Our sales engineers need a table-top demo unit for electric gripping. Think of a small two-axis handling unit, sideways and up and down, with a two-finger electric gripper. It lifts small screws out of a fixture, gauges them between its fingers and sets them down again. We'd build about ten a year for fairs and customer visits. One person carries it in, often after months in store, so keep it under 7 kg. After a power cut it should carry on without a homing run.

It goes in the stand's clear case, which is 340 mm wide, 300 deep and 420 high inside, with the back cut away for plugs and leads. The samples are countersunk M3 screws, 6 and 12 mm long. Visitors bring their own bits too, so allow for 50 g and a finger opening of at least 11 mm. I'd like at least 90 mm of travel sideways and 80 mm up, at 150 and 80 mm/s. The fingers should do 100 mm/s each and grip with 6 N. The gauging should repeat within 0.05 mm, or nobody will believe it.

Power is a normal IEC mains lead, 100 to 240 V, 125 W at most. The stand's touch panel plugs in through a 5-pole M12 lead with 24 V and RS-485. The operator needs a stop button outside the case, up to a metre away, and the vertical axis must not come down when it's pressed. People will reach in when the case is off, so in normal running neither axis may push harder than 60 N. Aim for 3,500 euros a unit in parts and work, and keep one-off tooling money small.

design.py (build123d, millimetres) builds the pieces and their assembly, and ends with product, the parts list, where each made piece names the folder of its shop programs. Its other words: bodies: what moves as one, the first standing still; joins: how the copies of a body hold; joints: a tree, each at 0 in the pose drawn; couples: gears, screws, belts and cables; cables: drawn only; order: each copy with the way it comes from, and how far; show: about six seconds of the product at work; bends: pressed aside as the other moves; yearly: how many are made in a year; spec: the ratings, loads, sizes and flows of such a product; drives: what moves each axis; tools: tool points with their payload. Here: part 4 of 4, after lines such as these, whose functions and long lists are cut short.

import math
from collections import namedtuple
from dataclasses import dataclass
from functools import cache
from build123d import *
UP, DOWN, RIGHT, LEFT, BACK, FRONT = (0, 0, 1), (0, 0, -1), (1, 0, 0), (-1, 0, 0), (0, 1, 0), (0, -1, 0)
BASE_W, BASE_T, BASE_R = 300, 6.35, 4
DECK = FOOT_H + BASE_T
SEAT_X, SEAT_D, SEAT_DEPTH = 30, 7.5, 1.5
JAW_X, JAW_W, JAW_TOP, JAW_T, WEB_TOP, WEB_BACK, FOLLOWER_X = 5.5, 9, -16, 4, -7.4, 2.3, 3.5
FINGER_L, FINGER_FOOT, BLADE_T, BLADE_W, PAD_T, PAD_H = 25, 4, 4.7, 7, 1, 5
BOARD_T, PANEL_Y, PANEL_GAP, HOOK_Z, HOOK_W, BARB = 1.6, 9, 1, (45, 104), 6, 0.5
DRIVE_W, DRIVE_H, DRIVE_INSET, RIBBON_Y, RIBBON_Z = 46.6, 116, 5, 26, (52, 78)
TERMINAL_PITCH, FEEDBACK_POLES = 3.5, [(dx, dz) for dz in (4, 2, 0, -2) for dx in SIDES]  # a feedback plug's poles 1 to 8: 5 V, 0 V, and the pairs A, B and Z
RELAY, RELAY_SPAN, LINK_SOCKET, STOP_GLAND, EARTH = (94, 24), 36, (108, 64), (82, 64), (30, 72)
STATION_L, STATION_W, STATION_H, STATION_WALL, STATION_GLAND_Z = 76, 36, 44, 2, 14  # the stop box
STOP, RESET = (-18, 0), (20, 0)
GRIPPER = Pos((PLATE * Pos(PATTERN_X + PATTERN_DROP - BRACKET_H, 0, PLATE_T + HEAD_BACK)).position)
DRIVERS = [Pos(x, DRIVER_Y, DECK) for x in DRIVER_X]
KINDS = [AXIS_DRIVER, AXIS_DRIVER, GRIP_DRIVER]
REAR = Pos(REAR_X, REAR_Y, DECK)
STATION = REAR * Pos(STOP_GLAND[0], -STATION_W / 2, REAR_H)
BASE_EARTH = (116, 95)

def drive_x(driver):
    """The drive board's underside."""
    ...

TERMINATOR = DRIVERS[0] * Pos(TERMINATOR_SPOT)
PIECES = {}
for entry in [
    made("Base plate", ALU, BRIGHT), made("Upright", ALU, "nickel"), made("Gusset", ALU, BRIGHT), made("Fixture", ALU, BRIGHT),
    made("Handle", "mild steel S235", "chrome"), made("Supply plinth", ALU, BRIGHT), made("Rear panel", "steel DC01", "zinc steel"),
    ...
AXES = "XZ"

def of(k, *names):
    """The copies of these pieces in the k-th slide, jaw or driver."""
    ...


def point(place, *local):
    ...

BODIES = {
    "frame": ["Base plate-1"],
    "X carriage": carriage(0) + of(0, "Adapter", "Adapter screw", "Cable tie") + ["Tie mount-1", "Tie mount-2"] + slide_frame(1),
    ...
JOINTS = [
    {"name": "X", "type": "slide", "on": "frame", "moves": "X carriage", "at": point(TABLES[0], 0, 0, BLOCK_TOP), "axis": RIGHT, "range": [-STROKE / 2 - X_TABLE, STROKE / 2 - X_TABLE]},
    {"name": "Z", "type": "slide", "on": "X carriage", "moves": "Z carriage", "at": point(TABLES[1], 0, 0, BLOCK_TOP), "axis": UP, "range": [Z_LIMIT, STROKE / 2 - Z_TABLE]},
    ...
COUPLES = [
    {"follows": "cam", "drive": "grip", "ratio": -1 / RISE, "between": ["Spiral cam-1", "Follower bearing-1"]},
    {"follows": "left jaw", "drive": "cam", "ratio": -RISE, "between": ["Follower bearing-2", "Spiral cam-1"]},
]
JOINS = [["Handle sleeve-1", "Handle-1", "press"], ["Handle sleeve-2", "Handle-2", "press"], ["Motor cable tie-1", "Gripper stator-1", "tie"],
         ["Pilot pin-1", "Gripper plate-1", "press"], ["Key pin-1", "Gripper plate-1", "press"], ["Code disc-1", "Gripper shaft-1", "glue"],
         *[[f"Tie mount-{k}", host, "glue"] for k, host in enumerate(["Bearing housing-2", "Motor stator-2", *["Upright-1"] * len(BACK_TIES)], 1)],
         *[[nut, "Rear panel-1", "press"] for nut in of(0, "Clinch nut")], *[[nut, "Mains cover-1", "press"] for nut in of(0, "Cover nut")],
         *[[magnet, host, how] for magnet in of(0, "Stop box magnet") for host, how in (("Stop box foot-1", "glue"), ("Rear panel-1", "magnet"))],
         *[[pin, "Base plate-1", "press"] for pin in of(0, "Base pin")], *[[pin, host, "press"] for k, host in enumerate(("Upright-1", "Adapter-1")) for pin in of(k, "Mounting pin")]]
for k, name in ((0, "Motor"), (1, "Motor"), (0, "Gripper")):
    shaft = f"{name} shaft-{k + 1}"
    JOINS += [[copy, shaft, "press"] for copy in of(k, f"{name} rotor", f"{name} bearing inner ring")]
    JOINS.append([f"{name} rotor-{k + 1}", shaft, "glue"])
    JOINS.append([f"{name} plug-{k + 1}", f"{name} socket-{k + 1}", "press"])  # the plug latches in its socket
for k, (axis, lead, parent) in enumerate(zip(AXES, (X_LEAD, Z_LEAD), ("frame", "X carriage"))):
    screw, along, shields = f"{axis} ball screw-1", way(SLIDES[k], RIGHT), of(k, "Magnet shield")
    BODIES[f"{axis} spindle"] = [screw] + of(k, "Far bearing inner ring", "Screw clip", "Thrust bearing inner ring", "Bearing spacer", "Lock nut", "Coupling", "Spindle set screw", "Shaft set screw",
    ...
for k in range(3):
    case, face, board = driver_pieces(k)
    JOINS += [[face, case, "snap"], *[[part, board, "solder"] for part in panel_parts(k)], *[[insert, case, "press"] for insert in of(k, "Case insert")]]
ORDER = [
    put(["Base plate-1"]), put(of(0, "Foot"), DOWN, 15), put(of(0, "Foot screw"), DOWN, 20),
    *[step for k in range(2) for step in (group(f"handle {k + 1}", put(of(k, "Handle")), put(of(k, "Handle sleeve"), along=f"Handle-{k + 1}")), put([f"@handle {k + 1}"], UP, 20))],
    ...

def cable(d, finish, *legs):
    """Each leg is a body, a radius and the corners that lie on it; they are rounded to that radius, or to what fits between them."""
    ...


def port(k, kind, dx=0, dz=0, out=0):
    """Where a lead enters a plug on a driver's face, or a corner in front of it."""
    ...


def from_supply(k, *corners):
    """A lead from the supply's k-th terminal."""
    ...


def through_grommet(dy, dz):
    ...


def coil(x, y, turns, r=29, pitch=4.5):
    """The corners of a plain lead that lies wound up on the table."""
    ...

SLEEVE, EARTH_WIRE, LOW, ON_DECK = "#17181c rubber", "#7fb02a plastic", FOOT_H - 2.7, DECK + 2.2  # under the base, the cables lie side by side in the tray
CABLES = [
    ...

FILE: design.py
    # Drive rail, from the relay through the gap between the second driver and the third
    *[cable(1.8, colour, ("frame", 10, (103 + k, 104.8, 58), (103 + k, 95, 58), (102 + k / 2, 80, 90), (102 + k / 2, 14, 124 - k), (114, 8, 130 - k), port(2, "power", k, -1, 8 + k), port(2, "power", k, -1)))
      for colour, k in (("red plastic", -TERMINAL_PITCH / 2), ("white plastic", TERMINAL_PITCH / 2))],
    *[cable(4, SLEEVE, ("frame", 12.5, (x0, 104.8, 34), (x0, 94, 34), (x1, 70, ON_DECK), (x1, y, ON_DECK), (x2, y, ON_DECK), (x2, y, 50), port(k, "power", out=18), port(k, "power")))
      for k, x0, x1, y, x2 in ((0, 105.5, 104.3, 8.5, 17), (1, 101, 99.7, 13, 59))],
    # RS-485 with the leads of its terminator, and the ribbon between each driver's two boards
    cable(4, SLEEVE, ("frame", 12, (126, 110, 80.35), (126, 92, 80.35), (126, 92, 46), (102, 92, 46), (102, 66, 23), (102, 10, 23), (124, 8, 46), port(2, "bus", dz=-2, out=18), port(2, "bus", dz=-2))),
    *[cable(1.1, colour, ("frame", 8, port(2, "bus", dz=dz + 2), (130, 12, 71 + dz), (108, 10, 80 + dz), (86, 11, 98 + dz), port(1, "bus", dz=dz + 2))) for colour, dz in (("yellow plastic", 1), ("white plastic", -1))],
    *[cable(1.1, colour, ("frame", 8, port(1, "bus", dz=dz - 2), (83, 11, 96 + dz), (62, 9, 99 + dz), (44, 11, 98 + dz), port(0, "bus", dz=dz + 2))) for colour, dz in (("yellow plastic", 1), ("white plastic", -1))],
    *[cable(1.1, colour, ("frame", 4, port(0, "bus", dz=i - 2), port(0, "bus", dz=i - 2, out=7 + i), point(TERMINATOR, 0.8 * i, 0, 6), point(TERMINATOR, 0.8 * i, 0, 0)))
      for colour, i in (("white plastic", 1), ("#d98a9c plastic", -1))],
    *[cable(1, "grey plastic", ("frame", 8, *[point(driver, x, y, z) for x, y in ((drive_x(kind) + BOARD_T, RIBBON_Y), (kind.ribbon_x, RIBBON_Y), (kind.ribbon_x, PANEL_Y + BOARD_T))]))
      for driver, kind in zip(DRIVERS, KINDS) for z in RIBBON_Z],
    # Mains and earth
    cable(1.8, "brown plastic", from_supply(0, (30, 93, 45), (44, 93, 45), (44, 102, 45))), cable(1.8, "blue plastic", from_supply(1, (30, 93, 54), (52, 93, 54), (52, 102, 54))),
    *[cable(1.8, EARTH_WIRE, leg) for leg in (("frame", 7, (54, 102, 36), (54, 93, 36), (72, 93, 36), (72, 112, 70), (66, 120.7, 90), (52, 120.7, 90)),
                                              from_supply(2, (28, 114, 72), (28, 120.7, 88.35), (44, 120.7, 88.35)),
                                              ("frame", 7, (52, 120.7, 86.5), (64, 118, 84), *through_grommet(1.3, 0), (98, 112, 86), (114, 112, 86), (114, 100, 70), (116, 100, 30), (BASE_EARTH[0], BASE_EARTH[1] + 4, DECK + 1)))],
    # 24 V to the relay, and from there to the touch panel's socket
    *[cable(1.8, colour, from_supply(k, (32, 95, 73.6 + 9.5 * (k - 3)), *through_grommet(-0.7, dz), (x, 107, 72), (x, 107, 62.35))) for colour, k, dz, x in (("black plastic", 3, -1.1, 101), ("red plastic", 4, 1.1, 105))],
    *[cable(1.4, colour, ("frame", 5, (x, 107, 62.35), (x, 106, 68), (122.7, 100, z), (122.7, 110, z))) for colour, x, z in (("black plastic", 122, 78.5), ("red plastic", 119, 81.5))],
    # The stop box's lead, 2 m long and wound up, and its three cores to the relay and the two buttons
    cable(4, "black rubber", ("frame", 15, point(STATION, 0, 10, STATION_GLAND_Z), point(STATION, 0, 69, STATION_GLAND_Z), (116, 209, 90)), ("frame", 29, *coil(112, 180, 9)), ("frame", 15, (66, 148, 56),
                              point(REAR, STOP_GLAND[0], 44, STOP_GLAND[1]), point(REAR, STOP_GLAND[0], -8, STOP_GLAND[1]))),
    *[cable(1.2, colour, ("frame", 4, point(REAR, STOP_GLAND[0] + i, -8, STOP_GLAND[1]), point(REAR, STOP_GLAND[0] + i, -13, STOP_GLAND[1]), (110 + 3 * i, 114, 69), (110 + 3 * i, 114, 62.35)))
      for colour, i in (("red plastic", -1), ("black plastic", 0), ("white plastic", 1))],
    *[cable(1.2, colour, ("frame", 4, *[point(STATION, *p) for p in corners])) for colour, *corners in (
        ("red plastic", (-1, 10, STATION_GLAND_Z), (-1, 3, STATION_GLAND_Z), (STOP[0] + 3, 0, 7), (STOP[0] + 3, 0, STATION_H - 28)),
        ("black plastic", (0, 10, STATION_GLAND_Z), (0, 2, STATION_GLAND_Z), (RESET[0] - 2, 0, 16), (RESET[0] - 2, 0, STATION_H - 18)),
        ("white plastic", (1, 10, STATION_GLAND_Z), (1, 4, STATION_GLAND_Z), (RESET[0] + 2, 2, 14), (RESET[0] + 2, 2, STATION_H - 18)),
        ("black plastic", (STOP[0] - 3, -3, STATION_H - 28), (STOP[0] - 3, -3, 7), (RESET[0] - 2, -3, 12), (RESET[0] - 2, -3, STATION_H - 18)))],
]

GRIPPED = 1.5 - JAW_X + PAD_T  # the pads on a part of 3 mm
TO_LONG_PART = -2 * SEAT_X
product = {
    "name": "Absolute gripper demonstrator",
    "yearly": 10,
    "pieces": PIECES,
    "bodies": BODIES,
    "joins": JOINS,
    "joints": JOINTS,
    "couples": COUPLES,
    # Each band's hump travels with its table; it is drawn at the table's first place
    "bends": [[f"{axis} dust band-1", copy] for k, axis in enumerate(AXES) for copy in of(k, "Band guide", "Table", "Saddle", "Table screw")],
    # 0.06 N m running and 0.1 holding at 1 A, through leads of 6 and 2, and 0.02 through the cam's 1.38 mm a radian on two jaws, all at 90%.
    # A fixed resistor on the drive board caps X at 0.5 A and Z at 0.14 A, and the slides' thrusts below are for these currents.
    # In use each driver measures and regulates its phase currents, which keeps a slide's push to 50 N; the stop posts take the full thrust at 1 A, 280 N on Z. Unpowered, Z asks 0.001 N m of the motor's detent torque of about 0.004.
    "drives": [{"joint": "X", "by": ["Motor stator-1", "Motor rotor-1"], "rated": 28, "peak": 47, "speed": 150, "brake": False},
               {"joint": "Z", "by": ["Motor stator-2", "Motor rotor-2"], "rated": 24, "peak": 39, "speed": 80, "brake": False},
               {"joint": "grip", "by": ["Gripper stator-1", "Gripper rotor-1"], "rated": 6, "peak": 6.5, "speed": 100, "brake": False}],
    "tools": [{"on": "Finger-1", "at": point(GRIPPER, 0, 0, JAW_TOP - JAW_T - FINGER_L + PAD_H / 2), "payload_kg": 0.05}],
    "cables": CABLES,
    "order": ORDER,
    "show": [{"move": {"grip": GRIPPED}, "seconds": 0.4}, {"move": {"Z": 55, "short part": 55}, "seconds": 0.8}, {"move": {"Z": 0, "short part": 0}, "seconds": 0.8},
             {"move": {"grip": 2}, "seconds": 0.3}, {"move": {"Z": 80}, "seconds": 1}, {"move": {"X": TO_LONG_PART}, "seconds": 0.6}, {"move": {"Z": 3}, "seconds": 1},
             {"move": {"grip": GRIPPED}, "seconds": 0.4}, {"move": {"Z": 48, "long part": 45}, "seconds": 0.7}, {"move": {"Z": 3, "long part": 0}, "seconds": 0.7},
             {"move": {"grip": 0}, "seconds": 0.3}, {"move": {"Z": 25}, "seconds": 0.3}, {"move": {"X": 0}, "seconds": 0.5}, {"move": {"Z": 0}, "seconds": 0.4}],
    "spec": {"size": [BASE_W, None, None], "grams": 5500, "volts": 230, "watts": 125,
             "loads": [{"on": "Finger-1", "newtons": 50, "way": UP}, {"on": "Gripper head-1", "newtons": 50, "way": BACK}, {"on": "Handle-1", "newtons": 120, "way": UP},
                       {"on": "Z stop post-1", "newtons": 280, "way": DOWN}]},
}
